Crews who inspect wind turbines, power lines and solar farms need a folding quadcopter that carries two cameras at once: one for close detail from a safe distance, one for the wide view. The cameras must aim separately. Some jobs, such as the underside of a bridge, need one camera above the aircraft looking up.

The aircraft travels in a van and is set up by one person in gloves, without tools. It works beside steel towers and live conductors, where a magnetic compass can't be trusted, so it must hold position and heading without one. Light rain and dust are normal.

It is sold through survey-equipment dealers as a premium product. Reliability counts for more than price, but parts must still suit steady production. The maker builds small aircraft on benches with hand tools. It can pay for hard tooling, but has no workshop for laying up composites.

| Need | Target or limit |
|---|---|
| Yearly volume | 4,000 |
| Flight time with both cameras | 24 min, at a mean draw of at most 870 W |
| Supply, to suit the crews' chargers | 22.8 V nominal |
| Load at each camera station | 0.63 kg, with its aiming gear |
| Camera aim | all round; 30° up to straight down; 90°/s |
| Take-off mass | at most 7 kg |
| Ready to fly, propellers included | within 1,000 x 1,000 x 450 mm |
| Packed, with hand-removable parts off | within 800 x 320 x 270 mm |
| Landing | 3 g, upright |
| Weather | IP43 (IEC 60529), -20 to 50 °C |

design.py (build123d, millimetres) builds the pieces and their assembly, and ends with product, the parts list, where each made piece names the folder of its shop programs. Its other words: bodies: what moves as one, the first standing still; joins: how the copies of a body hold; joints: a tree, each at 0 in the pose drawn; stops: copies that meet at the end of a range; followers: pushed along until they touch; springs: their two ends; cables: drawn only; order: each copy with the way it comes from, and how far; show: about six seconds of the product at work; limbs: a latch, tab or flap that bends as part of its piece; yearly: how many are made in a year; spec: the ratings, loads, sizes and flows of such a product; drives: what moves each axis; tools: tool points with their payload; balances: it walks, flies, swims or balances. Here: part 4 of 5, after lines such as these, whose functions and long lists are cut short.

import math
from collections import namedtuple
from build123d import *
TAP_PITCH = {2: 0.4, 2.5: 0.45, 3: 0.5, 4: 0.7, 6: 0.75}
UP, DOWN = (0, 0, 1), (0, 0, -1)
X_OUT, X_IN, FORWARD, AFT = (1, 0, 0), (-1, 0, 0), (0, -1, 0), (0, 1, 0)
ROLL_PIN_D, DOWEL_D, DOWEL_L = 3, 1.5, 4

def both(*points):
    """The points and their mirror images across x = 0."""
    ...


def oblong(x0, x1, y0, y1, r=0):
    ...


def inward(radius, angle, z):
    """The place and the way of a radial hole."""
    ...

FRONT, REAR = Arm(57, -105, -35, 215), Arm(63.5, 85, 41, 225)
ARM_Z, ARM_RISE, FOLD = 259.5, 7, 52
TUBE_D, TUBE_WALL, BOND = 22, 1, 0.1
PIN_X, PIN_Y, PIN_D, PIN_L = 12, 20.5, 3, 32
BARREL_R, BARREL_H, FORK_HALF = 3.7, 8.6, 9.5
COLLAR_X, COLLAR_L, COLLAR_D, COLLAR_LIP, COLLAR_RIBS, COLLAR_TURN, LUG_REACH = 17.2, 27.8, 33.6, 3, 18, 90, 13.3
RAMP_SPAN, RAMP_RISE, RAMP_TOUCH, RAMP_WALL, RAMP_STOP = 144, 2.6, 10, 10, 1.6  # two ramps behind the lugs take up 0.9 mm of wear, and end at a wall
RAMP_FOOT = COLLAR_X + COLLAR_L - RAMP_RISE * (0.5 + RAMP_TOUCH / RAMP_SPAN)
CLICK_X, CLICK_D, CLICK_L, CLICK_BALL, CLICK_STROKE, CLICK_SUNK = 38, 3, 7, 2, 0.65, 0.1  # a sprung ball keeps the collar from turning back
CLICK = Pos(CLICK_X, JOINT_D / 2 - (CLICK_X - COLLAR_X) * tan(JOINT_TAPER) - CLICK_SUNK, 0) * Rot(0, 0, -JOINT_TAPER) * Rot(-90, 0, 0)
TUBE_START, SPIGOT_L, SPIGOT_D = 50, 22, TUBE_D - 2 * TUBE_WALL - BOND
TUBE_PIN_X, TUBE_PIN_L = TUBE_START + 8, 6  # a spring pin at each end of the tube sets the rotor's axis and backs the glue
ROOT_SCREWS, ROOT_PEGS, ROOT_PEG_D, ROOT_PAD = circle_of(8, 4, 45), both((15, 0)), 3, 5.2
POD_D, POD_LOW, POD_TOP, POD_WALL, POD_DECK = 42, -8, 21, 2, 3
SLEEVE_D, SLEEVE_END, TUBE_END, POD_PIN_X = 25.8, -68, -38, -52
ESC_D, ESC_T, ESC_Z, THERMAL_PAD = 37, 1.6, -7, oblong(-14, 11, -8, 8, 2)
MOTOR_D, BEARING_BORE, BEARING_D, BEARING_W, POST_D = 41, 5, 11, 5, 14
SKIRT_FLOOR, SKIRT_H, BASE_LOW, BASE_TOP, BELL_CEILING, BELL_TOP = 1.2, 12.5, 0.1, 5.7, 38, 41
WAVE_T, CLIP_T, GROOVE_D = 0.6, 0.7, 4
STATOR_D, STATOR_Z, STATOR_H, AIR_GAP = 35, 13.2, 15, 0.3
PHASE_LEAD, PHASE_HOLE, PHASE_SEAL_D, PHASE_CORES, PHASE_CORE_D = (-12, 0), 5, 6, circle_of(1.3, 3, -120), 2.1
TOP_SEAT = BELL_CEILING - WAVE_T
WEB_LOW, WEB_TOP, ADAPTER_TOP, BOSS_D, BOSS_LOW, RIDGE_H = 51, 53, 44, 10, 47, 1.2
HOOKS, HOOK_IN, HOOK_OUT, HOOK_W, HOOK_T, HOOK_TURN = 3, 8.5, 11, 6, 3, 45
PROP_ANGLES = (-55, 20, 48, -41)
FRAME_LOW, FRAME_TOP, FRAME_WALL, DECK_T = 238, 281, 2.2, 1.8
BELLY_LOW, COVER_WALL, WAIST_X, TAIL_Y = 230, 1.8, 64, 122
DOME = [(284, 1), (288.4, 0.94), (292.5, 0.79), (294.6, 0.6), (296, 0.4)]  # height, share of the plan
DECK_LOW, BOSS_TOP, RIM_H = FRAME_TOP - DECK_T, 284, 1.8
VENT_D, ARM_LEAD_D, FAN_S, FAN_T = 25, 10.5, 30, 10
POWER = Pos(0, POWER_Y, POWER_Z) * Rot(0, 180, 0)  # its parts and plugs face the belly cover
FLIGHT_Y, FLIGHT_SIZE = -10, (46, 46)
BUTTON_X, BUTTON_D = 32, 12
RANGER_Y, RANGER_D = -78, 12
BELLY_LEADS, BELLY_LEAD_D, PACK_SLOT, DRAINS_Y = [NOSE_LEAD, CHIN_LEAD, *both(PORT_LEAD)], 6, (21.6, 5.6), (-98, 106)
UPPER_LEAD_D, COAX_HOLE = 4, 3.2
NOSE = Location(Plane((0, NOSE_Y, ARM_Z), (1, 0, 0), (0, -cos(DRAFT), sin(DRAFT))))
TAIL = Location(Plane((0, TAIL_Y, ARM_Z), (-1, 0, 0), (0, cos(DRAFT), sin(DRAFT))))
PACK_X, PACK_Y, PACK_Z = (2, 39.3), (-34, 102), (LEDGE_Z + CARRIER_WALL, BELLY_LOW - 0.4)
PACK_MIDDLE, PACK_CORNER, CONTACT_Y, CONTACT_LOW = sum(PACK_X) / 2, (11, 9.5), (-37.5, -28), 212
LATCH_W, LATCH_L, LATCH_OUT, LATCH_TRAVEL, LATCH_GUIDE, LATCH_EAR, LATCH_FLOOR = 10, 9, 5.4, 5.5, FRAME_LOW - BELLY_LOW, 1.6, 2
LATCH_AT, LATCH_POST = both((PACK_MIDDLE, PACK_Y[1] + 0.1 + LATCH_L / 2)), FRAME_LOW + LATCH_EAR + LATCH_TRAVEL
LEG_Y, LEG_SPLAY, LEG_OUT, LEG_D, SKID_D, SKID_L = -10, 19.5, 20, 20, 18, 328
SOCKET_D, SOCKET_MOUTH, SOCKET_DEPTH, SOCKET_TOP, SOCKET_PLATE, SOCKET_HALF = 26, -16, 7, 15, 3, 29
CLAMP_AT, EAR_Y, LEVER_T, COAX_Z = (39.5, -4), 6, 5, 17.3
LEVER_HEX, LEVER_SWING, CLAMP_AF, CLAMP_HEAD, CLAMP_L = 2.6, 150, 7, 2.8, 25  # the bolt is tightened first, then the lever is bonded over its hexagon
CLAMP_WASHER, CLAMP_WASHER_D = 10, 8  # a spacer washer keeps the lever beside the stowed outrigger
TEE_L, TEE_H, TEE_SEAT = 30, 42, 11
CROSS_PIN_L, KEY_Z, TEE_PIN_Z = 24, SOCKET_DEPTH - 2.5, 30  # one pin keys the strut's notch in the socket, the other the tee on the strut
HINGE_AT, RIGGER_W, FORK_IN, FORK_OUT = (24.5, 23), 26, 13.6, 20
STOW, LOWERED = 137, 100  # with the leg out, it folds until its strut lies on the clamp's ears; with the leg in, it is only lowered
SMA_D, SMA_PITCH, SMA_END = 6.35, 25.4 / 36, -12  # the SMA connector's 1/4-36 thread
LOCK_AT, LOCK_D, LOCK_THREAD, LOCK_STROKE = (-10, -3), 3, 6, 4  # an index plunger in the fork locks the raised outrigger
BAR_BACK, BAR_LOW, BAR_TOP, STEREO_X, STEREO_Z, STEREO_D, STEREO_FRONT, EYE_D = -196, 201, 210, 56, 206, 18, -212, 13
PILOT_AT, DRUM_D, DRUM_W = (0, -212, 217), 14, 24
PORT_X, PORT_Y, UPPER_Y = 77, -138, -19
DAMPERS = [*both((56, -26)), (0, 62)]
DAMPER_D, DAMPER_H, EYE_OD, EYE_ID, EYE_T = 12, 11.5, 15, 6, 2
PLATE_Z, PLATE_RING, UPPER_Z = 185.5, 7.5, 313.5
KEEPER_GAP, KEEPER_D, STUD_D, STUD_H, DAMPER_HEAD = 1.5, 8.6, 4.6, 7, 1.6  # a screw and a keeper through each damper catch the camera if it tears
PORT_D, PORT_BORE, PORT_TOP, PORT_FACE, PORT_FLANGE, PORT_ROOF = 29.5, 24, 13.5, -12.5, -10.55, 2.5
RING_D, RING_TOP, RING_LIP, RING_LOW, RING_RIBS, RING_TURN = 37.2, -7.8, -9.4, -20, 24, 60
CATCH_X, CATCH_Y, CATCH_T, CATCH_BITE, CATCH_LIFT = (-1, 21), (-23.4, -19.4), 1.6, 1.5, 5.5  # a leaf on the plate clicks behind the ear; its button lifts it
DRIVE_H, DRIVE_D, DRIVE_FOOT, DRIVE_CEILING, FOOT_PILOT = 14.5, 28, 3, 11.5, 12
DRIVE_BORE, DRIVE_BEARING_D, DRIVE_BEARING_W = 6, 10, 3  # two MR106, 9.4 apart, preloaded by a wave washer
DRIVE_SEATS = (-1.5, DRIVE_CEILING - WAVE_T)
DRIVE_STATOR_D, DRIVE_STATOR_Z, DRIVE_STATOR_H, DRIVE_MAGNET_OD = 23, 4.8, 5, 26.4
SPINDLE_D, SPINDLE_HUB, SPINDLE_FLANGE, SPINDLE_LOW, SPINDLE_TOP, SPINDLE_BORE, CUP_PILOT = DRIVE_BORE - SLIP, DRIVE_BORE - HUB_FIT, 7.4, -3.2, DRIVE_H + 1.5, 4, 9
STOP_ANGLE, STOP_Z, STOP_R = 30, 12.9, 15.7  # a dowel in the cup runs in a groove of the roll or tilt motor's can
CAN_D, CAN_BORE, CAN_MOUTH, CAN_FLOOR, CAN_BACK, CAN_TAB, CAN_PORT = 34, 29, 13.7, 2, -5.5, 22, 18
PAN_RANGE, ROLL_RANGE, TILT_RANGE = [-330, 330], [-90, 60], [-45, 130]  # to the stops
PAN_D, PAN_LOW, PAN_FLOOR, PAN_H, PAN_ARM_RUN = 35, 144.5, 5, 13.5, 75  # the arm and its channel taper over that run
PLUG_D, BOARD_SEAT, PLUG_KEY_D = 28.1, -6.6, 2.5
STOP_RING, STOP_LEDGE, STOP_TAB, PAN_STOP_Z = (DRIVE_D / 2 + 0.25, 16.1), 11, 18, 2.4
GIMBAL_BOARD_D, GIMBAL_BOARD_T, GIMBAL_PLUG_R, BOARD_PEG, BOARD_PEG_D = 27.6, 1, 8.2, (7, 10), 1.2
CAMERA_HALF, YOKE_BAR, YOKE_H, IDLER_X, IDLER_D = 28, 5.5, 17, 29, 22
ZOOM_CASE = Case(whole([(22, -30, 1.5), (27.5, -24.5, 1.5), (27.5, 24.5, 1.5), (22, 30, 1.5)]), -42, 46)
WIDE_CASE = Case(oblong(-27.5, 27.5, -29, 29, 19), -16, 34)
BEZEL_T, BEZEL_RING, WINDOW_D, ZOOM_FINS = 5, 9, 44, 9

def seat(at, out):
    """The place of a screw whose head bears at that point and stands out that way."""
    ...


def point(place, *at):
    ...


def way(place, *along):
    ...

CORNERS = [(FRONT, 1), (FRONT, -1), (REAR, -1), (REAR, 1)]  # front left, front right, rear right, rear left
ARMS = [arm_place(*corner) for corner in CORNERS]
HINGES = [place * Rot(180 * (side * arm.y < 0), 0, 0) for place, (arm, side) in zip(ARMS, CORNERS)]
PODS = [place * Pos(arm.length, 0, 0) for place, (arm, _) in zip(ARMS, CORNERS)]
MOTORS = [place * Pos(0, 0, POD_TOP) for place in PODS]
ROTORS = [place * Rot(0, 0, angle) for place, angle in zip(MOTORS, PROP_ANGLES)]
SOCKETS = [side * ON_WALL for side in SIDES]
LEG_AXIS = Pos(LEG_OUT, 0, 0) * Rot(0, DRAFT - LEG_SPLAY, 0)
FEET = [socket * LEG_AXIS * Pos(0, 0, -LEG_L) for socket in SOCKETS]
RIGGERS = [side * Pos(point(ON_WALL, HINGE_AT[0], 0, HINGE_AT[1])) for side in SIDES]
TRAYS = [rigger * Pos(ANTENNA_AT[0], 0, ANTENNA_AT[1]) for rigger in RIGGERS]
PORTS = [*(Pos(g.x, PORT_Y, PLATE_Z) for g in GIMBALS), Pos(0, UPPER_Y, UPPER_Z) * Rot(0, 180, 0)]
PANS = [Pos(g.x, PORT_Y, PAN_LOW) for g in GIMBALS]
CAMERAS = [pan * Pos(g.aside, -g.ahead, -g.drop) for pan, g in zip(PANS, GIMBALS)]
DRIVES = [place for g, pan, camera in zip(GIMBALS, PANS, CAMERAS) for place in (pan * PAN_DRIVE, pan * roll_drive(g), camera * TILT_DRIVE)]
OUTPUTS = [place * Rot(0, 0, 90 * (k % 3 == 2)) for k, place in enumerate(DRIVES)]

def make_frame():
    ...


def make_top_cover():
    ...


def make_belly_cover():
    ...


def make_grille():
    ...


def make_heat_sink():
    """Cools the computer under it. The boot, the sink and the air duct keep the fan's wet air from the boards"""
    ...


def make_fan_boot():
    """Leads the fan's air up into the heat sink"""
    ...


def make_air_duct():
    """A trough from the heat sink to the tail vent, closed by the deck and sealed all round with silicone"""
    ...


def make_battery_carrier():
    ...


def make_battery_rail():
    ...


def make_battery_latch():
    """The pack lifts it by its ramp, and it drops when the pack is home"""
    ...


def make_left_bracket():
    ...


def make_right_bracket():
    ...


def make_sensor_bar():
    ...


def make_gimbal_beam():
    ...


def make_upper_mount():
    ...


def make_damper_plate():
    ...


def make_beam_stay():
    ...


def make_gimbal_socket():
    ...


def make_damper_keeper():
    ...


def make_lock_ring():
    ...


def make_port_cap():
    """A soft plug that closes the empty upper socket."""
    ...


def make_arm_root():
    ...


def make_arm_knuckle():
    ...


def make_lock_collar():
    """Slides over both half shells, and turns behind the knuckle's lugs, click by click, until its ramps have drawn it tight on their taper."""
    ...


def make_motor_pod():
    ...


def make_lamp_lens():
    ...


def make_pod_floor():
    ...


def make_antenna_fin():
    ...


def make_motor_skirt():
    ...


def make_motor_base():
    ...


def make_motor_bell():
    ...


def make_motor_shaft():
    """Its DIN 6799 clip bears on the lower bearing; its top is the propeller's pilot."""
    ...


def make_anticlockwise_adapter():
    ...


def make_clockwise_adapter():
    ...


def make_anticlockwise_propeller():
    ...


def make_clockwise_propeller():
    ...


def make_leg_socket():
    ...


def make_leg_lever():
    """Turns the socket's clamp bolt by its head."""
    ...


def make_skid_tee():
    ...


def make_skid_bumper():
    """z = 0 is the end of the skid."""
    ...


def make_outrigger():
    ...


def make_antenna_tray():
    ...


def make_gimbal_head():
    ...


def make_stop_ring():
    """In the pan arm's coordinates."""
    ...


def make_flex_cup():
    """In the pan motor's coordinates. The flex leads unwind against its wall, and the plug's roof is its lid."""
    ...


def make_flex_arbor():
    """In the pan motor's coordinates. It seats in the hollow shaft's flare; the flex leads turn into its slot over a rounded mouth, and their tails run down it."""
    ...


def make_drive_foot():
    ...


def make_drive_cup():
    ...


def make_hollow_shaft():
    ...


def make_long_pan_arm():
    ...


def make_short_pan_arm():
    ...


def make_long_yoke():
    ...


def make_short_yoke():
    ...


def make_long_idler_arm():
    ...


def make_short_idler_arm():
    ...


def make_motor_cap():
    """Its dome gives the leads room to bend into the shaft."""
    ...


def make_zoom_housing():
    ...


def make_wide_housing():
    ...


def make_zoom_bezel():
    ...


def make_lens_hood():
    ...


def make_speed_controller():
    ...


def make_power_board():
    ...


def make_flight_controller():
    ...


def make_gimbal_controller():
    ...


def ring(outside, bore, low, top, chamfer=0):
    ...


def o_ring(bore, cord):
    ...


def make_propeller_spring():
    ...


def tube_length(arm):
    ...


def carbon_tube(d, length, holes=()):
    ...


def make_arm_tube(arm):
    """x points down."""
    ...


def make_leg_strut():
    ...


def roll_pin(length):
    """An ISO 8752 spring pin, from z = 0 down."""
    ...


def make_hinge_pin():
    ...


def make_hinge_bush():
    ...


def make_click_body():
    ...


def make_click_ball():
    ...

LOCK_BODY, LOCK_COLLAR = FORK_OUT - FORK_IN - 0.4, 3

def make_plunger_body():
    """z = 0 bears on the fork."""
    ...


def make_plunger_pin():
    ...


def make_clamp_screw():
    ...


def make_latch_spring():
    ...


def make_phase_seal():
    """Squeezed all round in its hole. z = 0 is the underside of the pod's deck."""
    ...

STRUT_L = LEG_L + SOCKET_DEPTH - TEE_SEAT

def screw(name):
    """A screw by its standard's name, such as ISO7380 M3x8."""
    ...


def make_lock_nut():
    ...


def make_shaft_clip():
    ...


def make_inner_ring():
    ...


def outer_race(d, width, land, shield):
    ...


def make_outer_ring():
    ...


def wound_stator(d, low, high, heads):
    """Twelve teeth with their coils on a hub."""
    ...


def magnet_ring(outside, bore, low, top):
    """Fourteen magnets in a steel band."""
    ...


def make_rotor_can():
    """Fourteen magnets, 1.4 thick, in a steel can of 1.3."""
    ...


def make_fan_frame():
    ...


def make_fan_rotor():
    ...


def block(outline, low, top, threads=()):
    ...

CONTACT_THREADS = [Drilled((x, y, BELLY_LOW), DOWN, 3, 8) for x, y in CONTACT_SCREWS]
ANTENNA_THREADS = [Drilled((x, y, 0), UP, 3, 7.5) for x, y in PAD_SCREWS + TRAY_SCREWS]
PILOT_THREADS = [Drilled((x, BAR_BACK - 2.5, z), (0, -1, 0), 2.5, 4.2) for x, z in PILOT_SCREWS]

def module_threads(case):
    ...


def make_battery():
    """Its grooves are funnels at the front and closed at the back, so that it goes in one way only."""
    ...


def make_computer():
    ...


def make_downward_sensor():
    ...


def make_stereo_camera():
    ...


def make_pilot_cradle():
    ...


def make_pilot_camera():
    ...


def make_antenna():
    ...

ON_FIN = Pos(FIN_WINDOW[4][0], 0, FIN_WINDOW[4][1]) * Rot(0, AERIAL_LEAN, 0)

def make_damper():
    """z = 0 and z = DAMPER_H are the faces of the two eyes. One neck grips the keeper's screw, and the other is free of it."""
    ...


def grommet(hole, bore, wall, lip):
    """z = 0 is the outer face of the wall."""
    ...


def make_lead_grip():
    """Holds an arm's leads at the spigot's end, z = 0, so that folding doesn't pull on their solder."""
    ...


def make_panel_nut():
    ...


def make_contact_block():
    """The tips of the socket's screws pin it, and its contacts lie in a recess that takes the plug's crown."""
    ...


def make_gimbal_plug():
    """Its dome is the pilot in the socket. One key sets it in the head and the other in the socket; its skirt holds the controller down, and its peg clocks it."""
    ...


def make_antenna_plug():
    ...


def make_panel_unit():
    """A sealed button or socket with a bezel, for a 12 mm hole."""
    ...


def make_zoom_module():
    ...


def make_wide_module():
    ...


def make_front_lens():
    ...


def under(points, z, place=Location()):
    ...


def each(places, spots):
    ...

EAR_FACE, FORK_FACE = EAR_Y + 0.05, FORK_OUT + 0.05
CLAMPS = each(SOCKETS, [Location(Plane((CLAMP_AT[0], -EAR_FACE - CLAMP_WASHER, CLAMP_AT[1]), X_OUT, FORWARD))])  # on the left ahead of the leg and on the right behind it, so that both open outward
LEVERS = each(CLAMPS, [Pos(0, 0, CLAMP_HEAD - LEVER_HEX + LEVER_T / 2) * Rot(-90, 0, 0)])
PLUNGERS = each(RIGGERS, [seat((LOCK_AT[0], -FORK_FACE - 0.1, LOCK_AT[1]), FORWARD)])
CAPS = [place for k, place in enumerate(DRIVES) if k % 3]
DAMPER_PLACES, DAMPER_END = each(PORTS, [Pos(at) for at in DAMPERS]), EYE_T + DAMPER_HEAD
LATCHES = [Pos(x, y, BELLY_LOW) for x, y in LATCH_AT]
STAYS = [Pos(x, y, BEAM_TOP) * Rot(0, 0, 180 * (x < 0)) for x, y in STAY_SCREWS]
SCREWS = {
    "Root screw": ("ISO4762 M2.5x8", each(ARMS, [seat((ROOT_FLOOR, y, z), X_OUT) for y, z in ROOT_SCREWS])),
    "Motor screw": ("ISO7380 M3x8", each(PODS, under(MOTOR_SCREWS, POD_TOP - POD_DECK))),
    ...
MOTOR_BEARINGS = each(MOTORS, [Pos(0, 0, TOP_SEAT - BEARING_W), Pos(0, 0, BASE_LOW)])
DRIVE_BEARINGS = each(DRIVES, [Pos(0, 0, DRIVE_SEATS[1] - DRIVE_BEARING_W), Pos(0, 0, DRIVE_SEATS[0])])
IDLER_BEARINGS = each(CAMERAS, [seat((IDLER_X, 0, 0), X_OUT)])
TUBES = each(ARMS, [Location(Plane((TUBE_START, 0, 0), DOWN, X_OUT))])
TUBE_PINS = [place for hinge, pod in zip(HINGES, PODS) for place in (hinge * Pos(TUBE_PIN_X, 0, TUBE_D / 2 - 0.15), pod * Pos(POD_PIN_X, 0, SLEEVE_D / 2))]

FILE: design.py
HINGE_PINS = [arm * Pos(PIN_X, math.copysign(PIN_Y, side * corner.y), PIN_L / 2 - 0.15) for arm, (corner, side) in zip(ARMS, CORNERS)]
CROSS_PINS = [place * seat((0, -CROSS_PIN_L / 2, z), FORWARD) for socket, foot in zip(SOCKETS, FEET) for place, z in ((socket * LEG_AXIS, KEY_Z), (foot, TEE_PIN_Z))]
BUMPERS = each(FEET, [seat((0, s * SKID_L / 2, 0), (0, s, 0)) for s in (-1, 1)])
STOP_PINS = [output * seat(*inward(STOP_R, STOP_ANGLE, STOP_Z)) if k % 3 else output * seat(*inward(PAN_D / 2, 90, PAN_STOP_Z)) for k, output in enumerate(OUTPUTS)]


def copies(shape, places):
    return [place * shape for place in places]


def screws(name):
    return copies(screw(SCREWS[name][0]), SCREWS[name][1])


if __name__ == "__main__":
    inner_ring, outer_ring = make_inner_ring(), make_outer_ring()
    assembly = Compound(children=[
        make_frame(),  # Frame-1
        make_top_cover(),  # Top cover-1
        make_belly_cover(),  # Belly cover-1
        *copies(make_grille(), [NOSE, TAIL]),  # Grille
        NOSE * Pos(0, 0, -FRAME_WALL - FAN_T) * make_fan_frame(),  # Fan frame-1
        NOSE * Pos(0, 0, -FRAME_WALL - FAN_T) * make_fan_rotor(),  # Fan rotor-1
        make_fan_boot(),  # Fan boot-1
        make_heat_sink(),  # Heat sink-1
        make_air_duct(),  # Air duct-1
        make_computer(),  # Vision and radio computer-1
        POWER * make_power_board(),  # Power board-1
        Pos(0, FLIGHT_Y, BOSS_TOP) * make_flight_controller(),  # Flight controller-1
        block(oblong(-13, 13, -68, -44, 3), FRAME_TOP, FRAME_TOP + 9),  # Inertial module-1
        block(oblong(-20, 20, 30, 72, 3), FRAME_TOP, FRAME_TOP + 8),  # RTK receiver-1
        Pos(0, RANGER_Y) * ring(RANGER_D, 0, 286, 294.6, 0.5),  # Upward infrared sensor-1
        TAIL * Pos(BUTTON_X, 0) * make_panel_unit(),  # Power button-1
        TAIL * Pos(-BUTTON_X, 0) * make_panel_unit(),  # Expansion socket-1
        *copies(make_panel_nut(), [TAIL * Pos(x, y, -FRAME_WALL - 2) for x, y in both((BUTTON_X, 0))]),  # Panel nut
        *copies(ring(VENT_D + 2, 0, 0, 0.3), [NOSE, TAIL]),  # Dust mesh
        *copies(grommet(BELLY_LEAD_D, 3.5, COVER_WALL, 1), under(BELLY_LEADS, BELLY_LOW)),  # Belly grommet
        make_battery_carrier(),  # Battery carrier-1
        make_battery_rail(),  # Battery rail-1
        *copies(make_battery_latch(), LATCHES),  # Battery latch
        *copies(make_latch_spring(), each(LATCHES, [Pos(0, 0, LATCH_FLOOR)])),  # Latch spring
        block(oblong(-26, 26, *CONTACT_Y, 2), CONTACT_LOW, BELLY_LOW, CONTACT_THREADS),  # Battery contact block-1
        *copies(make_battery(), [Pos(s * PACK_MIDDLE, 0) for s in (1, -1)]),  # Battery
        make_downward_sensor(),  # Downward sensor-1
        make_left_bracket(),  # Left nose bracket-1
        make_right_bracket(),  # Right nose bracket-1
        make_sensor_bar(),  # Sensor bar-1
        *copies(make_stereo_camera(), [Pos(x, 0, z) for x, z in both((STEREO_X, STEREO_Z))]),  # Stereo camera
        make_pilot_cradle(),  # Pilot camera cradle-1
        Pos(PILOT_AT) * make_pilot_camera(),  # Pilot camera-1
        *copies(grommet(ARM_LEAD_D, 8.5, ROOT_PAD, 0.6), each(ARMS, [seat((0, 0, 0), X_OUT)])),  # Grommet
        *copies(grommet(COAX_HOLE, 1.6, FRAME_WALL, 0.5), each(SOCKETS, [seat((0, 0, COAX_Z), X_OUT)])),  # Coax grommet
        Pos(0, UPPER_Y, DOME[-1][0]) * grommet(UPPER_LEAD_D, 2, 2, 1),  # Cover grommet-1
        *copies(make_lead_grip(), each(ARMS, [seat((TUBE_START + SPIGOT_L, 0, 0), X_OUT)])),  # Lead grip
        *copies(make_arm_root(), HINGES),  # Arm root
        *copies(make_arm_knuckle(), HINGES),  # Arm knuckle
        *copies(make_hinge_pin(), HINGE_PINS),  # Hinge pin
        *copies(make_hinge_bush(), each(HINGES, [seat((PIN_X, PIN_Y, s * BARREL_H), (0, 0, s)) for s in (1, -1)])),  # Hinge bush
        *copies(make_click_body(), each(HINGES, [CLICK])),  # Ball plunger body
        *copies(make_click_ball(), each(HINGES, [CLICK])),  # Ball plunger ball
        *copies(make_lock_collar(), ARMS),  # Lock collar
        *copies(make_arm_tube(FRONT), TUBES[:2]),  # Front arm tube
        *copies(make_arm_tube(REAR), TUBES[2:]),  # Rear arm tube
        *copies(roll_pin(TUBE_PIN_L), TUBE_PINS),  # Tube pin
        *copies(make_motor_pod(), PODS),  # Motor pod
        *copies(make_phase_seal(), each(PODS, [Pos(*PHASE_LEAD, POD_TOP - POD_DECK)])),  # Phase seal
        *copies(make_lamp_lens(), PODS),  # Lamp lens
        *copies(make_speed_controller(), each(PODS, [Pos(0, 0, ESC_Z)])),  # Speed controller
        *copies(block(THERMAL_PAD, POD_LOW, ESC_Z), PODS),  # Thermal pad
        *copies(make_pod_floor(), PODS),  # Pod floor
        *copies(make_antenna_fin(), PODS),  # Antenna fin
        *copies(block(oblong(-0.85, -0.05, -3, 3), 3, 60), each(PODS, [ON_FIN])),  # Radio aerial
        *copies(make_motor_skirt(), MOTORS),  # Motor skirt
        *copies(make_motor_base(), MOTORS),  # Motor base
        *copies(wound_stator(STATOR_D, STATOR_Z, STATOR_H, 2.5), MOTORS),  # Motor stator
        *copies(outer_ring, MOTOR_BEARINGS),  # Motor bearing outer ring
        *copies(inner_ring, MOTOR_BEARINGS),  # Motor bearing inner ring
        *copies(make_motor_bell(), ROTORS),  # Motor bell
        *copies(make_rotor_can(), ROTORS),  # Motor magnet ring
        *copies(make_motor_shaft(), ROTORS),  # Motor shaft
        *copies(ring(7.6, 5.2, TOP_SEAT, BELL_CEILING), ROTORS),  # Motor wave washer
        *copies(make_shaft_clip(), each(ROTORS, [Pos(0, 0, BASE_LOW - CLIP_T)])),  # Shaft clip
        *copies(make_clockwise_adapter(), ROTORS[::2]),  # Clockwise adapter
        *copies(make_anticlockwise_adapter(), ROTORS[1::2]),  # Anticlockwise adapter
        *copies(make_propeller_spring(), each(ROTORS, [Pos(0, 0, ADAPTER_TOP)])),  # Propeller spring
        *copies(make_clockwise_propeller(), ROTORS[::2]),  # Clockwise propeller
        *copies(make_anticlockwise_propeller(), ROTORS[1::2]),  # Anticlockwise propeller
        *copies(make_leg_socket(), SOCKETS),  # Leg socket
        *copies(make_leg_lever(), LEVERS),  # Leg lever
        *copies(make_clamp_screw(), CLAMPS),  # Clamp screw

        *copies(ring(CLAMP_WASHER_D, 4.3, 0, CLAMP_WASHER), each(CLAMPS, [Pos(0, 0, -CLAMP_WASHER)])),  # Clamp washer
        *copies(make_leg_strut(), each(FEET, [Pos(0, 0, TEE_SEAT)])),  # Leg strut
        *copies(roll_pin(CROSS_PIN_L), CROSS_PINS),  # Cross pin
        *copies(make_skid_tee(), FEET),  # Skid tee
        *copies(carbon_tube(SKID_D, SKID_L), each(FEET, [seat((0, -SKID_L / 2, 0), AFT)])),  # Skid tube
        *copies(make_skid_bumper(), BUMPERS),  # Skid bumper
        *copies(make_outrigger(), RIGGERS),  # Outrigger
        *copies(ring(7, 3.2, 0, 0.5), each(RIGGERS, [seat((0, s * (RIGGER_W / 2 + 0.05), 0), (0, s, 0)) for s in (-1, 1)])),  # Hinge washer
        *copies(make_lock_nut(), each(RIGGERS, [seat((0, FORK_FACE, 0), AFT)])),  # Hinge nut
        *copies(make_plunger_body(), PLUNGERS),  # Index plunger body
        *copies(make_plunger_pin(), PLUNGERS),  # Index plunger pin
        *copies(make_antenna_tray(), TRAYS),  # Antenna tray
        *copies(make_antenna(), TRAYS),  # RTK antenna
        *copies(make_antenna_plug(), TRAYS),  # Antenna plug
        make_gimbal_beam(),  # Gimbal beam-1
        *copies(make_beam_stay(), STAYS),  # Beam stay
        make_upper_mount(),  # Upper mount-1
        *copies(make_damper(), DAMPER_PLACES),  # Damper
        *copies(ring(8, 2.7, 0, 0.8), each(DAMPER_PLACES, [Pos(0, 0, DAMPER_H + DAMPER_END)])),  # Keeper washer
        *copies(make_damper_keeper(), each(DAMPER_PLACES, [Pos(0, 0, -DAMPER_END - KEEPER_GAP)])),  # Damper keeper
        *copies(make_damper_plate(), PORTS),  # Damper plate
        *copies(make_gimbal_socket(), PORTS),  # Gimbal socket
        *copies(make_contact_block(), PORTS),  # Socket contact block
        *copies(make_lock_ring(), PORTS),  # Lock ring
        *copies(o_ring(PORT_D, 1.5), each(PORTS, [Pos(0, 0, (RING_LIP + PORT_FLANGE) / 2)])),  # Socket O-ring
        *copies(grommet(6, 3, PORT_ROOF, 1), each(PORTS[:2], [Pos(0, 0, PORT_TOP)])),  # Socket grommet
        PORTS[2] * make_port_cap(),  # Port cap-1
        *copies(make_gimbal_head(), DRIVES[::3]),  # Gimbal head
        *copies(make_gimbal_controller(), each(DRIVES[::3], [Pos(0, 0, BOARD_SEAT - GIMBAL_BOARD_T)])),  # Gimbal controller
        *copies(make_flex_cup(), DRIVES[::3]),  # Flex cup
        *copies(make_flex_arbor(), OUTPUTS[::3]),  # Flex arbor
        *copies(make_gimbal_plug(), DRIVES[::3]),  # Gimbal plug
        *copies(make_drive_foot(), DRIVES),  # Gimbal motor foot
        *copies(wound_stator(DRIVE_STATOR_D, DRIVE_STATOR_Z, DRIVE_STATOR_H, 1.2), DRIVES),  # Gimbal stator
        *copies(outer_race(DRIVE_BEARING_D, DRIVE_BEARING_W, 4.45, 3.7), DRIVE_BEARINGS),  # Gimbal bearing outer ring
        *copies(ring(7.2, DRIVE_BORE, 0, DRIVE_BEARING_W), DRIVE_BEARINGS),  # Gimbal bearing inner ring
        *copies(ring(8, 6.2, DRIVE_SEATS[1], DRIVE_CEILING), OUTPUTS),  # Gimbal wave washer
        *copies(outer_ring, IDLER_BEARINGS),  # Idler bearing outer ring
        *copies(inner_ring, IDLER_BEARINGS),  # Idler bearing inner ring
        *copies(make_drive_cup(), OUTPUTS),  # Gimbal motor cup
        *copies(magnet_ring(DRIVE_MAGNET_OD, DRIVE_STATOR_D + 2 * AIR_GAP, DRIVE_STATOR_Z - 0.4, DRIVE_STATOR_Z + DRIVE_STATOR_H + 0.4), OUTPUTS),  # Gimbal magnet ring
        *copies(make_hollow_shaft(), OUTPUTS),  # Hollow shaft
        *copies(ring(10.4, SPINDLE_FLANGE + 0.04, SPINDLE_LOW, -CAN_FLOOR), OUTPUTS),  # Encoder ring
        *copies(ring(14, 11, SPINDLE_LOW, -CAN_FLOOR), DRIVES),  # Encoder reader
        *copies(ring(DOWEL_D, 0, 0, DOWEL_L, 0.15), STOP_PINS),  # Stop pin
        *copies(make_stop_ring(), PANS),  # Stop ring
        *copies(make_motor_cap(), CAPS),  # Motor cap
        PANS[0] * make_long_pan_arm(),  # Long pan arm-1
        PANS[1] * make_short_pan_arm(),  # Short pan arm-1
        CAMERAS[0] * make_long_yoke(),  # Long yoke-1
        CAMERAS[1] * make_short_yoke(),  # Short yoke-1
        CAMERAS[0] * make_long_idler_arm(),  # Long idler arm-1
        CAMERAS[1] * make_short_idler_arm(),  # Short idler arm-1
        *copies(ring(BEARING_BORE, 0, 0, 10, 0.4), each(CAMERAS, [seat((IDLER_X + BEARING_W, 0, 0), X_IN)])),  # Idler pin
        CAMERAS[0] * make_zoom_housing(),  # Zoom housing-1
        CAMERAS[0] * make_zoom_module(),  # Zoom camera module-1
        CAMERAS[0] * make_zoom_bezel(),  # Zoom bezel-1
        CAMERAS[0] * seat((0, ZOOM_CASE.front - BEZEL_T, 0), AFT) * ring(WINDOW_D, 0, 0, 1.5),  # Zoom window-1
        CAMERAS[1] * make_wide_housing(),  # Wide housing-1
        CAMERAS[1] * make_wide_module(),  # Wide camera module-1
        CAMERAS[1] * make_front_lens(),  # Front lens-1
        CAMERAS[1] * make_lens_hood(),  # Lens hood-1
        *screws("Root screw"),  # Root screw
        *screws("Motor screw"),  # Motor screw
        *screws("Pod screw"),  # Pod screw
        *screws("Fin screw"),  # Fin screw
        *screws("Adapter screw"),  # Adapter screw
        *screws("Fan screw"),  # Fan screw
        *screws("Grille screw"),  # Grille screw
        *screws("Duct screw"),  # Duct screw
        *screws("Computer screw"),  # Computer screw
        *screws("Power board screw"),  # Power board screw
        *screws("Flight board screw"),  # Flight board screw
        *screws("Cover screw"),  # Cover screw
        *screws("Mount screw"),  # Mount screw
        *screws("Belly screw"),  # Belly screw
        *screws("Rail screw"),  # Rail screw
        *screws("Contact screw"),  # Contact screw
        *screws("Carrier screw"),  # Carrier screw
        *screws("Socket screw"),  # Socket screw
        *screws("Hinge screw"),  # Hinge screw
        *screws("Tray screw"),  # Tray screw
        *screws("Antenna screw"),  # Antenna screw
        *screws("Bracket screw"),  # Bracket screw
        *screws("Bar screw"),  # Bar screw
        *screws("Pilot screw"),  # Pilot screw
        *screws("Beam screw"),  # Beam screw
        *screws("Stay screw"),  # Stay screw
        *screws("Keeper screw"),  # Keeper screw
        *screws("Port screw"),  # Port screw
        *screws("Foot screw"),  # Foot screw
        *screws("Cap screw"),  # Cap screw
        *screws("Pan screw"),  # Pan screw
        *screws("Roll screw"),  # Roll screw
        *screws("Tilt screw"),  # Tilt screw
        *screws("Idler screw"),  # Idler screw
        *screws("Module screw"),  # Module screw
        *screws("Bezel screw"),  # Bezel screw
    ])


# ---- The product
PAINT, BLACK, CARBON, ANODISED, STEEL = "#3e4248 paint", "#32353a plastic", "#2b2e33 plastic", "#26282c anodised", "stainless steel"
CAST, BAR, NYLON, SHELL = "aluminium A380", "aluminium 6061-T6", "PA6-GF30", "PC-ABS"
RUBBER = ("rubber EPDM", "black rubber")
MADE = {
    (CAST, PAINT): ["Frame", "Arm root", "Arm knuckle", "Pod floor", "Leg socket", "Left nose bracket", "Right nose bracket", "Sensor bar", "Gimbal beam", "Long pan arm",
                    "Short pan arm", "Long yoke", "Short yoke", "Long idler arm", "Short idler arm", "Wide housing", "Lock ring"],
    (CAST, "#6f7073 paint"): ["Zoom housing", "Zoom bezel", "Leg lever"],
    (BAR, ANODISED): ["Motor skirt", "Motor base", "Motor bell", "Gimbal socket", "Gimbal head", "Gimbal motor foot", "Gimbal motor cup"],
    ("aluminium 6063-T6", ANODISED): ["Heat sink", "Battery rail", "Beam stay"],
    ("stainless steel 303", STEEL): ["Motor shaft", "Hollow shaft"],
    ("stainless steel 304", STEEL): ["Propeller spring", "Latch spring"],
    (NYLON, BLACK): ["Motor pod", "Clockwise adapter", "Anticlockwise adapter", "Clockwise propeller", "Anticlockwise propeller", "Skid tee", "Outrigger", "Antenna tray", "Upper mount",
                     "Damper plate", "Damper keeper", "Battery latch"],
    ("PBT-GF30", BLACK): ["Lock collar"],
    ("acetal (POM)", BLACK): ["Stop ring"],
    ("PA6", BLACK): ["Flex cup", "Flex arbor"],
    (NYLON, "#55585c plastic"): ["Battery carrier"],
    (SHELL, "#3e4248 plastic"): ["Top cover", "Belly cover", "Grille", "Antenna fin", "Motor cap", "Lens hood", "Air duct"],
    ("PC", "#8c1c16 plastic"): ["Lamp lens"],
    RUBBER: ["Skid bumper", "Port cap", "Fan boot"],
    ("FR4", "green plastic"): ["Speed controller", "Power board", "Flight controller", "Gimbal controller"],
}


def unit(name, material, finish, grams, threads=()):
    entry = {"bought": name, "material": material, "finish": finish, "grams": grams}
    if threads:
        entry["threads"] = [{"male": False, "d": h.d, "pitch": TAP_PITCH[h.d], "from": h.at, "to": tuple(Vector(h.at) + Vector(h.along) * h.depth)} for h in threads]
    return entry


def carbon(d, length, work=""):
    grams = math.pi * (d - TUBE_WALL) * TUBE_WALL * length * 0.00155
    return unit(f"carbon fibre tube {d} x {d - 2 * TUBE_WALL} x {length:.0f}{work}", "carbon fibre", CARBON, round(grams))


FAN = "axial fan 30 x 30 x 10, 12 V, 7 m3/h"
ROTOR_MOTOR = "frameless outrunner motor kit 3515, 12 slots 14 poles, 350 KV, 22.8 V, 25 A peak"
GIMBAL_MOTOR = "frameless gimbal motor kit 2305, 12 slots 14 poles, 8 V, 0.8 A peak"
ENCODER = "magnetic ring encoder 14 mm, bore 7.4, absolute 14 bit"
DRIVE_BEARING = "deep groove ball bearing MR106ZZ, 6 x 10 x 3"
BALL_PLUNGER = "smooth ball plunger 3 x 7, ball 2, stroke 0.65, 4.5 to 7.5 N"
INDEX_PLUNGER = "index plunger M6x0.75, pin 3, stroke 4, 4 to 10 N"
PILOT = "pilot camera with tilt servo motor and angle sensor, 5 V 1 W"
WIDE_CAMERA = "Micro Four Thirds camera module with 15 mm lens and inertial sensor, 12 V 6 W"
PIECES = {name: {"folder": name.lower().replace(" ", "_"), "material": material, "finish": finish} for (material, finish), names in MADE.items() for name in names}
PIECES |= {name: {"bought": standard, "finish": "black zinc flake"} for name, (standard, _) in SCREWS.items()}  # machine screws carry a patch of thread lock
PIECES |= {f"{joint} bearing {part} ring": {"bought": "BEARING 685"} for joint in ("Motor", "Idler") for part in ("inner", "outer")}
PIECES |= {name: {"bought": standard, "finish": STEEL} for name, standard in {
    "Stop pin": f"ISO2338 {DOWEL_D}x{DOWEL_L}", "Idler pin": "ISO2338 5x10", "Clamp screw": f"ISO4017 M4x{CLAMP_L}",
    "Hinge nut": "ISO10511 M3", "Shaft clip": "DIN6799 4"}.items()}
PIECES |= {
    "Socket O-ring": {"bought": "ORING 29.5x1.5"}, "Hinge pin": unit(f"round-headed dowel pin {PIN_D} m6 x {PIN_L}", STEEL, STEEL, 1.9),
    "Hinge bush": unit("flanged plain bush 3 x 4.5 x 5, flange 7.5, plastic", "PA6", "black plastic", 0.1), "Keeper washer": unit("large washer DIN 9021 M2.5, 8 x 0.8", STEEL, "blackened steel", 0.3),
    "Tube pin": unit("slotted spring pin ISO 8752 3 x 6, heavy duty", STEEL, "blackened steel", 0.2), "Cross pin": unit("slotted spring pin ISO 8752 3 x 24, heavy duty", STEEL, "blackened steel", 0.8),
    "Clamp washer": unit(f"spacer washer for M4, 4.3 x {CLAMP_WASHER_D} x {CLAMP_WASHER}", STEEL, STEEL, 2.8),
    "Ball plunger body": unit(BALL_PLUNGER, STEEL, STEEL, 0.25), "Ball plunger ball": unit(BALL_PLUNGER, "hardened stainless steel", STEEL, 0.03),
    "Index plunger body": unit(INDEX_PLUNGER, STEEL, "blackened steel", 2), "Index plunger pin": unit(INDEX_PLUNGER, STEEL, "black plastic", 1.5),
    "Gimbal bearing outer ring": unit(DRIVE_BEARING, "bearing steel", "steel", 0.55), "Gimbal bearing inner ring": unit(DRIVE_BEARING, "bearing steel", "steel", 0.25),
    "Hinge washer": unit("wave spring washer 3.2 x 7, 1 free, 15 N at 0.5", "stainless spring steel", STEEL, 0.03),
    "Motor wave washer": unit("wave spring washer 5.2 x 7.6, 1.1 free, 10 N at 0.6", "stainless spring steel", STEEL, 0.03),
    "Gimbal wave washer": unit("wave spring washer 6.2 x 8, 1.1 free, 12 N at 0.6", "stainless spring steel", STEEL, 0.03),
    "Front arm tube": carbon(TUBE_D, tube_length(FRONT), ", cross-drilled"), "Rear arm tube": carbon(TUBE_D, tube_length(REAR), ", cross-drilled"),
    "Leg strut": carbon(LEG_D, STRUT_L, ", cross-drilled and notched"), "Skid tube": carbon(SKID_D, SKID_L),
    "Fan frame": unit(FAN, "pbt, glass-filled", "black plastic", 5.2), "Fan rotor": unit(FAN, "pbt, glass-filled", "dark grey plastic", 3.6),
    "Motor stator": unit(ROTOR_MOTOR, "electrical steel and copper", "copper", 78), "Motor magnet ring": unit(ROTOR_MOTOR, "steel and NdFeB", "#26282c paint", 37),
    "Gimbal stator": unit(GIMBAL_MOTOR, "electrical steel and copper", "copper", 10), "Gimbal magnet ring": unit(GIMBAL_MOTOR, "steel and NdFeB", "steel", 4.5),
    "Encoder ring": unit(ENCODER, "ferrite", "dark grey plastic", 0.4), "Encoder reader": unit(ENCODER, "FR4", "green plastic", 0.4),
    "Battery": unit("lithium polymer battery pack 6S, 22.8 V, 7.66 Ah, 174.6 Wh, with protection, thermistor and heater", "PC-ABS", "#55585c plastic", 885),
    "Battery contact block": unit("blade connector block for two packs, 2 x 50 A", "PA6-GF30", "black plastic", 16, CONTACT_THREADS),
    "Vision and radio computer": unit("vision and radio computer module, 2.4 and 5.8 GHz, 12 V 14 W", "aluminium", "aluminium", 55),
    "Inertial module": unit("dual inertial sensor module on soft mounts, 5 V 0.5 W", "aluminium", "aluminium", 22),
    "RTK receiver": unit("dual-antenna RTK receiver module with compass, 5 V 2.5 W", "FR4", "steel", 20),
    "RTK antenna": unit("GNSS antenna 65 mm with SMA socket", "ASA", "white plastic", 32, ANTENNA_THREADS),
    "Antenna plug": unit("SMA plug for 1.6 mm coaxial cable", "brass", "gold", 1.5),
    "Grommet": unit("rubber grommet 10.5 x 8.5 for a 5 mm panel", *RUBBER, 0.25), "Coax grommet": unit("rubber grommet 3.2 x 1.6 for a 2.2 mm panel", *RUBBER, 0.03),
    "Cover grommet": unit("rubber grommet 4 x 2 for a 2 mm panel", *RUBBER, 0.06), "Lead grip": unit("split rubber strain relief bush 15 x 6.5", *RUBBER, 1.6),
    "Belly grommet": unit("rubber grommet 6 x 3.5 for a 1.8 mm panel", *RUBBER, 0.12), "Socket grommet": unit("rubber grommet 6 x 3 for a 2.5 mm panel", *RUBBER, 0.15),
    "Phase seal": unit("three-way wire sealing plug 6 mm, for 2.1 mm leads", "silicone", "black rubber", 0.1),
    "Dust mesh": unit("woven stainless mesh disc 27 mm, 0.6 mm openings, 60% open", "stainless steel", "blackened steel", 0.4),
    "Panel nut": unit("thin panel nut M12x0.75, hexagon 14, 2 thick", "brass", "brass", 1),
    "Radio aerial": unit("printed dipole aerial, 2.4 and 5.8 GHz", "FR4", "black plastic", 0.8),
    "Upward infrared sensor": unit("infrared range sensor 0 to 5 m, 5 V 0.3 W", "PC", "black plastic", 2),
    "Downward sensor": unit("stereo vision and ultrasound sensor module, 5 V 1.5 W", "PC-ABS", "black plastic", 38),
    "Stereo camera": unit("vision camera module 13 mm, 60 x 54 deg, 5 V 0.4 W", "PC", "#16242c plastic", 3),
    "Pilot camera cradle": unit(PILOT, "PC-ABS", BLACK, 8, PILOT_THREADS), "Pilot camera": unit(PILOT, "PC-ABS", BLACK, 7),
    "Power button": unit("sealed push button 12 mm", "PA6", "black plastic", 3), "Expansion socket": unit("sealed expansion socket 12 mm with cap", "PA6", "black plastic", 4),
    "Thermal pad": unit("thermal pad 25 x 16 x 1.25", "silicone", "grey rubber", 1.2),  # squeezed to 1 mm
    "Damper": unit("gimbal damper ball 12 mm", "silicone", "black rubber", 0.9),
    "Socket contact block": unit("spring contact block 24 mm, 12 ways", "PA6", "black plastic", 3),
    "Gimbal plug": unit("keyed contact plug 24 mm, 12 ways", "PA6", "black plastic", 2),
    "Zoom camera module": unit("30x zoom camera module with inertial sensor, 12 V 5 W", "aluminium", "#1d2a2c plastic", 235, module_threads(ZOOM_CASE)),
    "Zoom window": unit("coated glass window 44 x 1.5", "glass", "clear", 6),
    "Wide camera module": unit(WIDE_CAMERA, "aluminium", "#1c1d20 paint", 200, module_threads(WIDE_CASE)), "Front lens": unit(WIDE_CAMERA, "glass", "clear", 4),
}
for name, male, end in (("Power button", True, -12), ("Expansion socket", True, -12), ("Panel nut", False, 2)):
    PIECES[name]["threads"] = [{"male": male, "d": BUTTON_D, "pitch": 0.75, "from": (0, 0, 0), "to": (0, 0, end)}]
SMA = {"d": SMA_D, "pitch": SMA_PITCH, "from": (0, 0, SMA_END), "to": (0, 0, SMA_END + 4)}
PIECES["RTK antenna"]["threads"].append(SMA | {"male": True})
PIECES["Antenna plug"]["threads"] = [SMA | {"male": False}]
PIECES["Index plunger body"]["threads"] = [{"male": True, "d": LOCK_THREAD, "pitch": TAP_PITCH[LOCK_THREAD], "from": (0, 0, 0), "to": (0, 0, -LOCK_BODY)}]


def nth(name, k, per=1):
    """The copies of a piece that belong to the k-th arm, side or joint."""
    return [f"{name}-{k * per + n + 1}" for n in range(per)]


def of(k, *names):
    """One copy of each name, or as many as a (name, count) pair says."""
    return [copy for name in names for copy in (nth(name[0], k, name[1]) if isinstance(name, tuple) else nth(name, k))]


def put(copies, direction, travel, **more):
    return {"put": [copies] if isinstance(copies, str) else copies, "from": direction, "travel": travel, **more}


def first(copy):
    return {"put": [copy]}


def driven(name, k=0, per=None):
    """The steps that drive the k-th set of screws, each along its own axis."""
    standard, places = SCREWS[name]
    per = per or len(places)
    travel = float(standard.split("x")[1]) + 1
    return [put(copy, way(place, 0, 0, 1), travel) for copy, place in zip(nth(name, k, per), places[k * per:])]


def joined(kind, k, *pairs):
    return [[a if a[-1].isdigit() else f"{a}-{k + 1}", b if b[-1].isdigit() else f"{b}-{k + 1}", kind] for a, b in pairs]


ARM_NAMES, SIDE_NAMES, GIMBAL_NAMES = ["front left", "front right", "rear right", "rear left"], ["left", "right"], ["zoom", "wide"]
ARM_TUBES = ["Front arm tube-1", "Front arm tube-2", "Rear arm tube-1", "Rear arm tube-2"]
PROPELLERS, ADAPTERS = ([f"{hand} {piece}-{n}" for n in (1, 2) for hand in ("Clockwise", "Anticlockwise")] for piece in ("propeller", "adapter"))
bodies, joins, joints, stops, drives, followers, limbs, springs, groups = {"frame": []}, [], [], [], [], [], [], [], {}

for k, (name, arm, hinge, pod, motor) in enumerate(zip(ARM_NAMES, ARMS, HINGES, PODS, ROTORS)):
    out, up, down, centre = way(arm, 1, 0, 0), way(arm, 0, 0, 1), way(arm, 0, 0, -1), point(arm, 0, 0, 0)
    outer, inner, bushes, pins = (nth(piece, k, 2) for piece in ("Motor bearing outer ring", "Motor bearing inner ring", "Hinge bush", "Tube pin"))
    bodies[f"{name} arm"] = [ARM_TUBES[k], *outer, *bushes, *pins, *of(k, "Arm knuckle", "Ball plunger body", "Lead grip", "Motor pod", "Phase seal", "Lamp lens", "Speed controller", "Thermal pad",
                                                                     "Pod floor", "Antenna fin", "Radio aerial", "Motor skirt", "Motor base", "Motor stator", ("Motor screw", 4), ("Pod screw", 2), ("Fin screw", 2))]
    bodies[f"{name} collar"], bodies[f"{name} ball"] = nth("Lock collar", k), nth("Ball plunger ball", k)
    bodies[f"{name} rotor"] = [PROPELLERS[k], ADAPTERS[k], *inner, *of(k, "Motor bell", "Motor magnet ring", "Motor shaft", "Motor wave washer", "Shaft clip", "Propeller spring", ("Adapter screw", 3))]
    joins += joined("glue", k, ("Arm knuckle", ARM_TUBES[k]), ("Motor pod", ARM_TUBES[k]), ("Lamp lens", "Motor pod"), ("Radio aerial", "Antenna fin"), ("Thermal pad", "Pod floor"),
                    ("Motor stator", "Motor base"), ("Motor magnet ring", "Motor bell"), *((i, "Motor shaft") for i in inner))
    joins += joined("press", k, ("Hinge pin", "Arm root"), ("Lead grip", "Arm knuckle"), ("Ball plunger body", "Arm knuckle"), ("Phase seal", "Motor pod"), ("Motor shaft", "Motor bell"),
                    (pins[0], "Arm knuckle"), (pins[1], "Motor pod"), *((bush, "Arm knuckle") for bush in bushes), *((o, "Motor base") for o in outer))
    joins += joined("snap", k, ("Grommet", "Frame-1"), (PROPELLERS[k], ADAPTERS[k]))  # the propeller's catch is a sprung bayonet
    joints += [
        {"name": f"{name} fold", "type": "hinge", "on": "frame", "moves": f"{name} arm", "at": point(hinge, PIN_X, PIN_Y, 0), "axis": way(hinge, 0, 0, 1), "range": [0, FOLD],
         "after": {f"{name} lock.turn": COLLAR_TURN, f"{name} lock.slide": 30, f"{name} propeller": -PROP_ANGLES[k]},
         "holds_by": of(k, "Lock collar", "Arm root")},
        {"name": f"{name} lock", "type": "turn-slide", "on": f"{name} arm", "moves": f"{name} collar", "at": centre, "axis": out,
         "range": {"turn": [0, COLLAR_TURN], "slide": [0, CORNERS[k][0].length + SLEEVE_END - RAMP_FOOT - RAMP_RISE - RAMP_STOP]}, "after": {f"{name} lock.turn": COLLAR_TURN},
         "holds_by": of(k, "Lock collar", "Arm knuckle")},
        {"name": f"{name} click", "type": "slide", "on": f"{name} arm", "moves": f"{name} ball", "at": point(hinge * CLICK, 0, 0, 0), "axis": way(hinge * CLICK, 0, 0, -1), "range": [0, CLICK_STROKE]},
        {"name": f"{name} propeller", "type": "hinge", "on": f"{name} arm", "moves": f"{name} rotor", "at": point(motor, 0, 0, STATOR_Z), "axis": up}]
    followers.append({"joint": f"{name} click", "between": of(k, "Ball plunger ball", "Lock collar"), "toward": -1})
    stops += [{"joint": f"{name} fold", "at": at, "between": of(k, "Arm knuckle", "Arm root")} for at in (0, FOLD)]
    drives.append({"joint": f"{name} propeller", "by": of(k, "Motor stator", "Motor magnet ring"), "rated": 0.45, "peak": 0.68, "speed": 36000})  # 0.027 N m an ampere
    groups[name] = [
        {"group": f"{name} bell", "steps": [first(f"Motor bell-{k + 1}"), put(nth("Motor magnet ring", k), down, 5), put(nth("Motor shaft", k), down, 30), put(nth("Motor wave washer", k), down, 42)]},
        {"group": f"{name} motor", "steps": [
            first(f"Motor base-{k + 1}"), put([outer[0], inner[0]], up, 7), put([outer[1], inner[1]], down, 7),
            put(nth("Motor stator", k), up, 28), put(f"@{name} bell", up, 42), put(nth("Shaft clip", k), way(motor, -1, 0, 0), 22)]},
        {"group": f"{name} floor", "steps": [
            first(f"Antenna fin-{k + 1}"), put(nth("Radio aerial", k), way(pod, 0, 1, 0), 14), put(nth("Pod floor", k), up, 8), *driven("Fin screw", k, 2), put(nth("Thermal pad", k), up, 5)]},
        {"group": f"{name} pod", "steps": [
            first(f"Motor pod-{k + 1}"), put(nth("Motor skirt", k), up, 5), put(f"@{name} motor", up, 17), *driven("Motor screw", k, 4), put(nth("Phase seal", k), down, 32), put(nth("Lamp lens", k), down, 26),
            put(nth("Speed controller", k), down, 16), put(f"@{name} floor", down, 12), *driven("Pod screw", k, 2), put(ADAPTERS[k], up, 18), *driven("Adapter screw", k, 3)]},
        {"group": f"{name} arm", "steps": [
            first(f"Arm knuckle-{k + 1}"), *(put(bush, way(hinge, 0, 0, s), 6) for bush, s in zip(bushes, (1, -1))), put(of(k, "Ball plunger body", "Ball plunger ball"), way(hinge * CLICK, 0, 0, 1), 8),
            {"put": nth("Lock collar", k), "path": [way(arm, RAMP_RISE * COLLAR_TURN / RAMP_SPAN, 0, 0), way(arm, 58, 0, 0)], "lead": RAMP_RISE * 360 / RAMP_SPAN, "at": centre,
             "aside": {f"Ball plunger ball-{k + 1}": way(hinge * CLICK, 0, 0, -CLICK_STROKE)}},
            put(nth("Lead grip", k), out, 9), put(ARM_TUBES[k], out, 26), put(pins[0], way(hinge, 0, 0, 1), 8), put(f"@{name} pod", out, 32), put(pins[1], up, 8)]},
        put(f"@{name} arm", out, 26), put(nth("Hinge pin", k), up, 34)]
    groups[f"{name} propeller"] = [
        put(nth("Propeller spring", k), up, 16), put(PROPELLERS[k], up, 16, turn={"at": point(motor, 0, 0, 0), "axis": up, "angle": HOOK_TURN if k % 2 else -HOOK_TURN})]

for k, (name, socket, foot, rigger, plunger, lever, latch) in enumerate(zip(SIDE_NAMES, SOCKETS, FEET, RIGGERS, PLUNGERS, LEVERS, LATCHES)):
    bumpers, pins = nth("Skid bumper", k, 2), nth("Cross pin", k, 2)
    bodies |= {f"{name} outrigger": of(k, "Outrigger", "Antenna tray", "RTK antenna", "Antenna plug", ("Tray screw", 2), ("Antenna screw", 2)), f"{name} plunger": nth("Index plunger pin", k),
               f"{name} lever": of(k, "Leg lever", "Clamp screw"), f"{name} latch": nth("Battery latch", k), f"{name} pack": nth("Battery", k),
               f"{name} leg": [*of(k, "Leg strut", "Skid tee", "Skid tube"), *bumpers, pins[1]]}
    joins += joined("glue", k, ("Skid tee", "Skid tube"), ("Skid tee", "Leg strut"), ("Leg lever", "Clamp screw"))
    joins += joined("press", k, (pins[0], "Leg socket"), (pins[1], "Skid tee"), *((bumper, "Skid tube") for bumper in bumpers)) + joined("snap", k, ("Coax grommet", "Frame-1"))
    joints += [
        {"name": f"{name} outrigger fold", "type": "hinge", "on": "frame", "moves": f"{name} outrigger", "at": point(rigger, 0, 0, 0), "axis": way(rigger, 0, 1, 0), "range": [0, STOW],
         "after": {f"{name} outrigger lock": LOCK_STROKE, f"{ARM_NAMES[k]} propeller": (2 * k - 1) * FRONT.sweep - PROP_ANGLES[k],  # with the blades turned aside
                   f"{name} leg clamp": -LEVER_SWING, f"{name} leg": SOCKET_DEPTH - SOCKET_MOUTH},  # and the leg taken out
         "holds_by": of(k, "Index plunger pin", "Outrigger")},
        {"name": f"{name} outrigger lock", "type": "slide", "on": "frame", "moves": f"{name} plunger", "at": point(plunger, 0, 0, 0), "axis": way(plunger, 0, 0, 1), "range": [0, LOCK_STROKE],
         "holds_by": of(k, "Index plunger body", "Index plunger pin")},
        {"name": f"{name} leg clamp", "type": "screw", "on": "frame", "moves": f"{name} lever", "at": point(lever, 0, 0, 0), "axis": way(lever, 0, 1, 0), "pitch": TAP_PITCH[4],
         "range": [-LEVER_SWING, 0], "holds_by": of(k, "Clamp screw", "Leg socket")},
        {"name": f"{name} leg", "type": "slide", "on": "frame", "moves": f"{name} leg", "at": point(socket * LEG_AXIS, 0, 0, 0), "axis": way(foot, 0, 0, -1), "range": [0, SOCKET_DEPTH - SOCKET_MOUTH],
         "comes_out": True, "lifted": True, "after": {f"{name} leg clamp": -LEVER_SWING}, "holds_by": of(k, "Leg socket", "Leg strut")},
        {"name": f"{name} battery latch", "type": "slide", "on": "frame", "moves": f"{name} latch", "at": point(latch, 0, 0, LATCH_GUIDE / 2), "axis": UP, "range": [0, LATCH_TRAVEL]},
        {"name": f"{name} battery", "type": "slide", "on": "frame", "moves": f"{name} pack", "at": (LATCH_AT[k][0], 0, PACK_Z[0]), "axis": AFT, "range": [0, PACK_Y[1] - PACK_Y[0]],
         "comes_out": True, "after": {f"{name} battery latch": LATCH_TRAVEL}, "holds_by": of(k, "Battery latch", "Battery")}]
    stops += [{"joint": f"{name} outrigger fold", "at": at, "between": of(k, "Outrigger", "Leg socket")} for at in (0, STOW)]
    stops += [{"joint": f"{name} battery latch", "at": at, "between": [f"Battery latch-{k + 1}", other]} for at, other in ((0, "Belly cover-1"), (LATCH_TRAVEL, "Frame-1"))]
    stops.append({"joint": f"{name} leg", "at": 0, "between": of(k, "Leg strut", "Leg socket")})
    stops.append({"joint": f"{name} battery", "at": 0, "between": [f"Battery-{k + 1}", "Battery contact block-1"]})
    springs.append({"copy": f"Latch spring-{k + 1}", "from": [f"{name} latch", point(latch, 0, 0, LATCH_FLOOR)], "to": ["frame", (*LATCH_AT[k], LATCH_POST)]})
    groups[name] = [
        put(nth("Coax grommet", k), way(socket, 1, 0, 0), 20),
        {"group": f"{name} socket", "steps": [first(f"Leg socket-{k + 1}"), put(pins[0], way(socket, 0, -1, 0), 28)]}, put(f"@{name} socket", way(socket, 1, 0, 0), 20), *driven("Socket screw", k, 4),
        {"group": f"{name} leg", "steps": [
            first(f"Skid tee-{k + 1}"), put(nth("Skid tube", k), FORWARD, SKID_L / 2 + 20), put(nth("Leg strut", k), way(foot, 0, 0, 1), 34), put(pins[1], way(foot, 0, -1, 0), 26),
            put(bumpers[0], way(foot, 0, -1, 0), 24), put(bumpers[1], way(foot, 0, 1, 0), 24)]},
        put(f"@{name} leg", way(foot, 0, 0, -1), 36),
        *(put(nth(piece, k), way(lever, 0, -1, 0), 18) for piece in ("Clamp washer", "Clamp screw", "Leg lever")),
        {"group": f"{name} outrigger", "steps": [
            first(f"Antenna tray-{k + 1}"), put(nth("RTK antenna", k), UP, 18), *driven("Antenna screw", k, 2), put(nth("Antenna plug", k), DOWN, 6),
            put(nth("Outrigger", k), DOWN, 8), *driven("Tray screw", k, 2)]},
        put(f"@{name} outrigger", UP, 22), put(nth("Hinge washer", k, 2), way(rigger, 1, 0, 0), 12), *driven("Hinge screw", k, 1), put(nth("Hinge nut", k), way(rigger, 0, 1, 0), 8),
        put(of(k, "Index plunger body", "Index plunger pin"), way(plunger, 0, 0, 1), 12)]

for k, (name, port, holder) in enumerate(zip([*GIMBAL_NAMES, "upper"], PORTS, ("Gimbal beam-1", "Gimbal beam-1", "Upper mount-1"))):
    away, back, dampers = way(port, 0, 0, -1), way(port, 0, 0, 1), nth("Damper", k, 3)
    bodies[f"{name} ring"] = nth("Lock ring", k)
    joins += joined("snap", k, *((damper, other) for damper in dampers for other in (holder, "Damper plate")), *[("Socket grommet", "Gimbal socket")] * (k < 2))
    joins += joined("press", k, *zip(nth("Keeper screw", k, 3), dampers))
    limbs.append({"name": f"{name} release", "of": f"Damper plate-{k + 1}", "box": [(CATCH_X[0] - 0.5, CATCH_Y[0] - 0.1, RING_LOW), (CATCH_X[1] - 0.3, CATCH_Y[1] + 0.1, CATCH_T - PLATE_RING + 0.1)],
                  "at": point(port, CATCH_X[1] - 0.3, sum(CATCH_Y) / 2, CATCH_T / 2 - PLATE_RING), "axis": way(port, 0, 1, 0), "range": [0, CATCH_LIFT]})
    joints.append({"name": f"{name} bayonet", "type": "hinge", "on": "frame", "moves": f"{name} ring", "at": point(port, 0, 0, RING_TOP), "axis": back, "range": [0, RING_TURN],
                   "after": {f"{name} release": CATCH_LIFT}, "holds_by": of(k, "Damper plate", "Lock ring")})
    stops += [{"joint": f"{name} bayonet", "at": at, "between": of(k, "Lock ring", "Damper plate")} for at in (0, RING_TURN)]
    groups[f"dampers {k + 1}"] = [put(dampers, away, 8), put(nth("Keeper washer", k, 3), back, 5), *driven("Keeper screw", k, 3)]
    groups[f"socket {k + 1}"] = {"group": f"socket {k + 1}", "steps": [
        first(f"Gimbal socket-{k + 1}"), *[put(nth("Socket grommet", k), back, 6)] * (k < 2), put(nth("Socket contact block", k), away, 13), put(nth("Socket O-ring", k), back, 26)]}
    groups[f"ring {k + 1}"] = [put(nth("Lock ring", k), back, 36, turn={"at": point(port, 0, 0, 0), "axis": back, "angle": RING_TURN}), put(nth("Damper plate", k), back, 28), *driven("Port screw", k, 3)]
    groups[f"hang {k + 1}"] = [put(f"@{name} port", away, 18), *({"put": [copy], "path": [way(port, 0, 0, -8), way(port, 0, -70, 0) if y < 0 else (math.copysign(70, port.position.X), 0, 0)]}
                                                                 for copy, (_, y) in zip(nth("Damper keeper", k, 3), DAMPERS))]

AXES = [("pan", PAN_RANGE, UP), ("roll", ROLL_RANGE, AFT), ("tilt", TILT_RANGE, X_OUT)]  # at start-up each finds its stop, which tells pan its turn
